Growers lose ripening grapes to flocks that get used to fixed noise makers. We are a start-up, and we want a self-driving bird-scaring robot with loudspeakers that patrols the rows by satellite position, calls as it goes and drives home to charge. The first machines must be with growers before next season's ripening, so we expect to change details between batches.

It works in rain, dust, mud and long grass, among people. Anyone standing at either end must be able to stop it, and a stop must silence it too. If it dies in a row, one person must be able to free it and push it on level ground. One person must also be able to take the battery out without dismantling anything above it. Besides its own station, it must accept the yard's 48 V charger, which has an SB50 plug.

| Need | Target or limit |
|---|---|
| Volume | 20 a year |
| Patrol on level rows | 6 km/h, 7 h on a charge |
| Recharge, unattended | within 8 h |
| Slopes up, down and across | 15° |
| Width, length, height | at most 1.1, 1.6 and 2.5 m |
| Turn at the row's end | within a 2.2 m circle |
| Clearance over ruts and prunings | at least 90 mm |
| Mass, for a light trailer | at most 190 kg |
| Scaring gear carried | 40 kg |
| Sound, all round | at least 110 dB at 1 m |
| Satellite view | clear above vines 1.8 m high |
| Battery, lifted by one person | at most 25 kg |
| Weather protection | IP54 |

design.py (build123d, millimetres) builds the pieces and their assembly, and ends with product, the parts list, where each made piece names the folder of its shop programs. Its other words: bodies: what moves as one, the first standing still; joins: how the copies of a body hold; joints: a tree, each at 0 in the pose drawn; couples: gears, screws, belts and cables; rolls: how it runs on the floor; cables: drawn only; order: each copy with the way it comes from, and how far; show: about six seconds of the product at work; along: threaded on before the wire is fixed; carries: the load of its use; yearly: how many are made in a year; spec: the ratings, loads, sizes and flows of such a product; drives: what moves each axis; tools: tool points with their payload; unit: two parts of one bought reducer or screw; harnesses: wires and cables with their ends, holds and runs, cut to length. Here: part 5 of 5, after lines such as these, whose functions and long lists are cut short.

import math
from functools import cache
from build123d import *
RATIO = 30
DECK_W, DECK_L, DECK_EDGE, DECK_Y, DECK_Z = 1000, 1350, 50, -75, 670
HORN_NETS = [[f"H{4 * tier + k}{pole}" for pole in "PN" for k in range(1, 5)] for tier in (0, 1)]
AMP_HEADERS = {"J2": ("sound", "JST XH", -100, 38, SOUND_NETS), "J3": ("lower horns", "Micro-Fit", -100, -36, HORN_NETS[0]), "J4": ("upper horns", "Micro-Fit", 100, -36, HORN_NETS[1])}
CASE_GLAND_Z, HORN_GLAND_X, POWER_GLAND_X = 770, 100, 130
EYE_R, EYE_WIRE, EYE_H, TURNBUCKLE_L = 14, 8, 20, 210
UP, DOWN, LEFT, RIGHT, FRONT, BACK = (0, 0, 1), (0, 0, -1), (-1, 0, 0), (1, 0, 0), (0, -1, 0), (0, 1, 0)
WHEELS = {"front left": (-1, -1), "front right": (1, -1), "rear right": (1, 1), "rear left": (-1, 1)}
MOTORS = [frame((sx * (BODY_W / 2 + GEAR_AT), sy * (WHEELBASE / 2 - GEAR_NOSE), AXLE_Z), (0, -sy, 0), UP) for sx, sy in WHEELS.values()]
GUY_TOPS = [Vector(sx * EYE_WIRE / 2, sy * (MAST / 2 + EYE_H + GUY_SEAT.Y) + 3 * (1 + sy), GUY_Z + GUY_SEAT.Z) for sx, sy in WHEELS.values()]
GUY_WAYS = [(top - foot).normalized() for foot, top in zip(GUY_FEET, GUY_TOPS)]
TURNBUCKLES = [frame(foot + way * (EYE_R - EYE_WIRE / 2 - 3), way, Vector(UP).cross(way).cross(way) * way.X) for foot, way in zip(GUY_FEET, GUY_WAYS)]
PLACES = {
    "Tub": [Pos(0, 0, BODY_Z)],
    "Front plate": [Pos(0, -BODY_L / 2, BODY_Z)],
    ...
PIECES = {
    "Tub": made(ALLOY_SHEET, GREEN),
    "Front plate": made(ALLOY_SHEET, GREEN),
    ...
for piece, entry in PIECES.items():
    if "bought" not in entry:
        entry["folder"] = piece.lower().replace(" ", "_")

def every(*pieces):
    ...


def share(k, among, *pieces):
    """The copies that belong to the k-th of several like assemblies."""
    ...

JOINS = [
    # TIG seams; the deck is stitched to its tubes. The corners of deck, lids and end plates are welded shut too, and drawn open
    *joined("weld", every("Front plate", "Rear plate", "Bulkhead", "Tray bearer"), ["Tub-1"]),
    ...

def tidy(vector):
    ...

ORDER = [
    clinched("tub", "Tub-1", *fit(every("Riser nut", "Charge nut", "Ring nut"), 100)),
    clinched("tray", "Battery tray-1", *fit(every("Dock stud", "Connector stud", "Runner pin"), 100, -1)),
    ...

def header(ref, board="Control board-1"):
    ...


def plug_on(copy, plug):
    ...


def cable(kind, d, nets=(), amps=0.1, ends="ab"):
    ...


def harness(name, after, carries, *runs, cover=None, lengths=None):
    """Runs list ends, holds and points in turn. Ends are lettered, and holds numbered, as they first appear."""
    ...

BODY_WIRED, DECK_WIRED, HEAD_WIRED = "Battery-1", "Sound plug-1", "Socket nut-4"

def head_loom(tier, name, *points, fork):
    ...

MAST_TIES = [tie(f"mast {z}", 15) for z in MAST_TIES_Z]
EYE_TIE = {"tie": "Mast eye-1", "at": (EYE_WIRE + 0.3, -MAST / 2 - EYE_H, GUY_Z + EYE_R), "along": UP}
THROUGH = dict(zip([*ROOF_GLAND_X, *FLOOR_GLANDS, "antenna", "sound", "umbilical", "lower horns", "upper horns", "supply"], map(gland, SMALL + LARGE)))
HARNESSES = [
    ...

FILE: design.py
    harness("Mast cables", DECK_WIRED, {"cables": [cable("8x0.5 grey cable", 7.6, nets, 1.1, ends) for nets, ends in zip(HORN_NETS, ("ac", "bd"))]},
            *[[header(ref, "Amplifier board-1"), (s * HORN_GLAND_X, 148, 755), THROUGH[AMP_HEADERS[ref][0]], (s * 88, -10, 788), (s * 35, -58, 835), MAST_TIES[0]] for s, ref in ((-1, "J3"), (1, "J4"))],
            MAST_TIES, *[[MAST_TIES[-1], past_eye, (s * 82, -80, 1600), plug_on(f"Panel socket-{k}", f"Cable plug-{k}")] for s, k, past_eye in ((-1, 3, (-42, -48, 1500)), (1, 4, EYE_TIE))]),
    head_loom(0, "Lower loom", (-75, -75, 1890), (-32, -32, 1945), fork={"at": (0, 0, 1890), "along": DOWN}),
    head_loom(1, "Upper loom", (75, -75, 1890), (25, -25, 1962), fork={"at": (0, 0, 2008), "along": UP}),
]

TURNING = ("Axle", "Bearing inner ring", "Inner spacer", "Shaft circlip", "Drive key", "Hub key", "Hub", "Hub washer", "Hub bolt", "Rim", "Valve", "Tyre", "Wheel bolt", "Gearbox output")

product = {
    "name": "Vineyard bird-scaring robot with loudspeakers",
    "yearly": 20,
    "pieces": PIECES,
    # Lids, caps, latches, buttons, brake levers, the isolator's knob and the turnbuckles move by hand, and are drawn fixed as they are set
    "bodies": {
        "chassis": ["Tub-1"],
        **{f"{wheel} wheel": share(k, 4, *TURNING) for k, wheel in enumerate(WHEELS)},
        **{f"{wheel} rotor": share(k, 4, "Motor rotor", "Gearbox input") for k, wheel in enumerate(WHEELS)},
    },
    "joins": JOINS,
    "joints": [
        *[{"name": f"{wheel} wheel", "type": "hinge", "on": "chassis", "moves": f"{wheel} wheel", "at": tidy(f.position), "axis": RIGHT} for wheel, f in zip(WHEELS, PLACES["Tyre"])],
        *[{"name": f"{wheel} rotor", "type": "hinge", "on": "chassis", "moves": f"{wheel} rotor", "at": tidy(f.position), "axis": BACK} for wheel, f in zip(WHEELS, MOTORS)],
    ],
    "couples": [{"follows": f"{wheel} rotor", "drive": f"{wheel} wheel", "ratio": RATIO * sx * sy, "between": share(k, 4, "Gearbox input", "Gearbox output"), "unit": True} for k, (wheel, (sx, sy)) in enumerate(WHEELS.items())],
    # 1.27 N m rated and 2.5 N m peak at the motor, times 30, at 92 per cent; 3000 rpm gives 100 rpm, or 7.5 km/h
    # Limits set in the controllers; the control board reads the wheels' speeds over CAN, and drops both stop relays above them:
    #   0.15 m/s backward, and within 2 m of what camera or range sensors see; it then stops in 17 of a safety edge's 25 mm
    #   0.08 m/s at the wheels in turns on the spot, where the corners swing 2.7 times as fast; no such turns on slopes above 3 degrees
    #   0.7 m/s on descents of 5 to 15 degrees; steeper ones are refused
    #   braking by the motors at 1 m/s2, and 55 N m a wheel, at most
    "drives": [{"joint": f"{wheel} wheel", "by": share(k, 4, "Motor", "Motor rotor"), "rated": 35, "peak": 69, "speed": 600, "brake": True} for k, wheel in enumerate(WHEELS)],
    # It steers, and turns on the spot, by the difference between its sides; only straight travel is listed
    "rolls": {"along": FRONT, "wheels": [[f"{wheel} wheel", tyre] for wheel, tyre in zip(WHEELS, every("Tyre"))]},
    "tools": [{"on": "Deck-1", "at": [0, DECK_Y, DECK_Z], "payload_kg": 40}],
    "carries": [{"on": ["Deck-1"], "newtons": 400}],
    # Four guy wires, without their thimbles and ferrules at the mast
    "cables": [{"d": 5, "finish": "#dcdcd4 plastic", "through": [["chassis", tidy(f.position + way * TURNBUCKLE_L), tidy(way)], ["chassis", tidy(top), tidy(way)]]} for f, way, top in zip(TURNBUCKLES, GUY_WAYS, GUY_TOPS)],
    "harnesses": HARNESSES,
    "order": ORDER,
    "show": [{"move": {"roll": 1300}, "seconds": 2.5}, {"move": {"roll": 1450}, "seconds": 1.5}, {"move": {"roll": 1200}, "seconds": 2.5}],
    "spec": {"grams": 152000, "size": [1410, 1060, 2257], "volts": 51.2, "watts": 340, "ip": 54, "run_hours": 7},
}
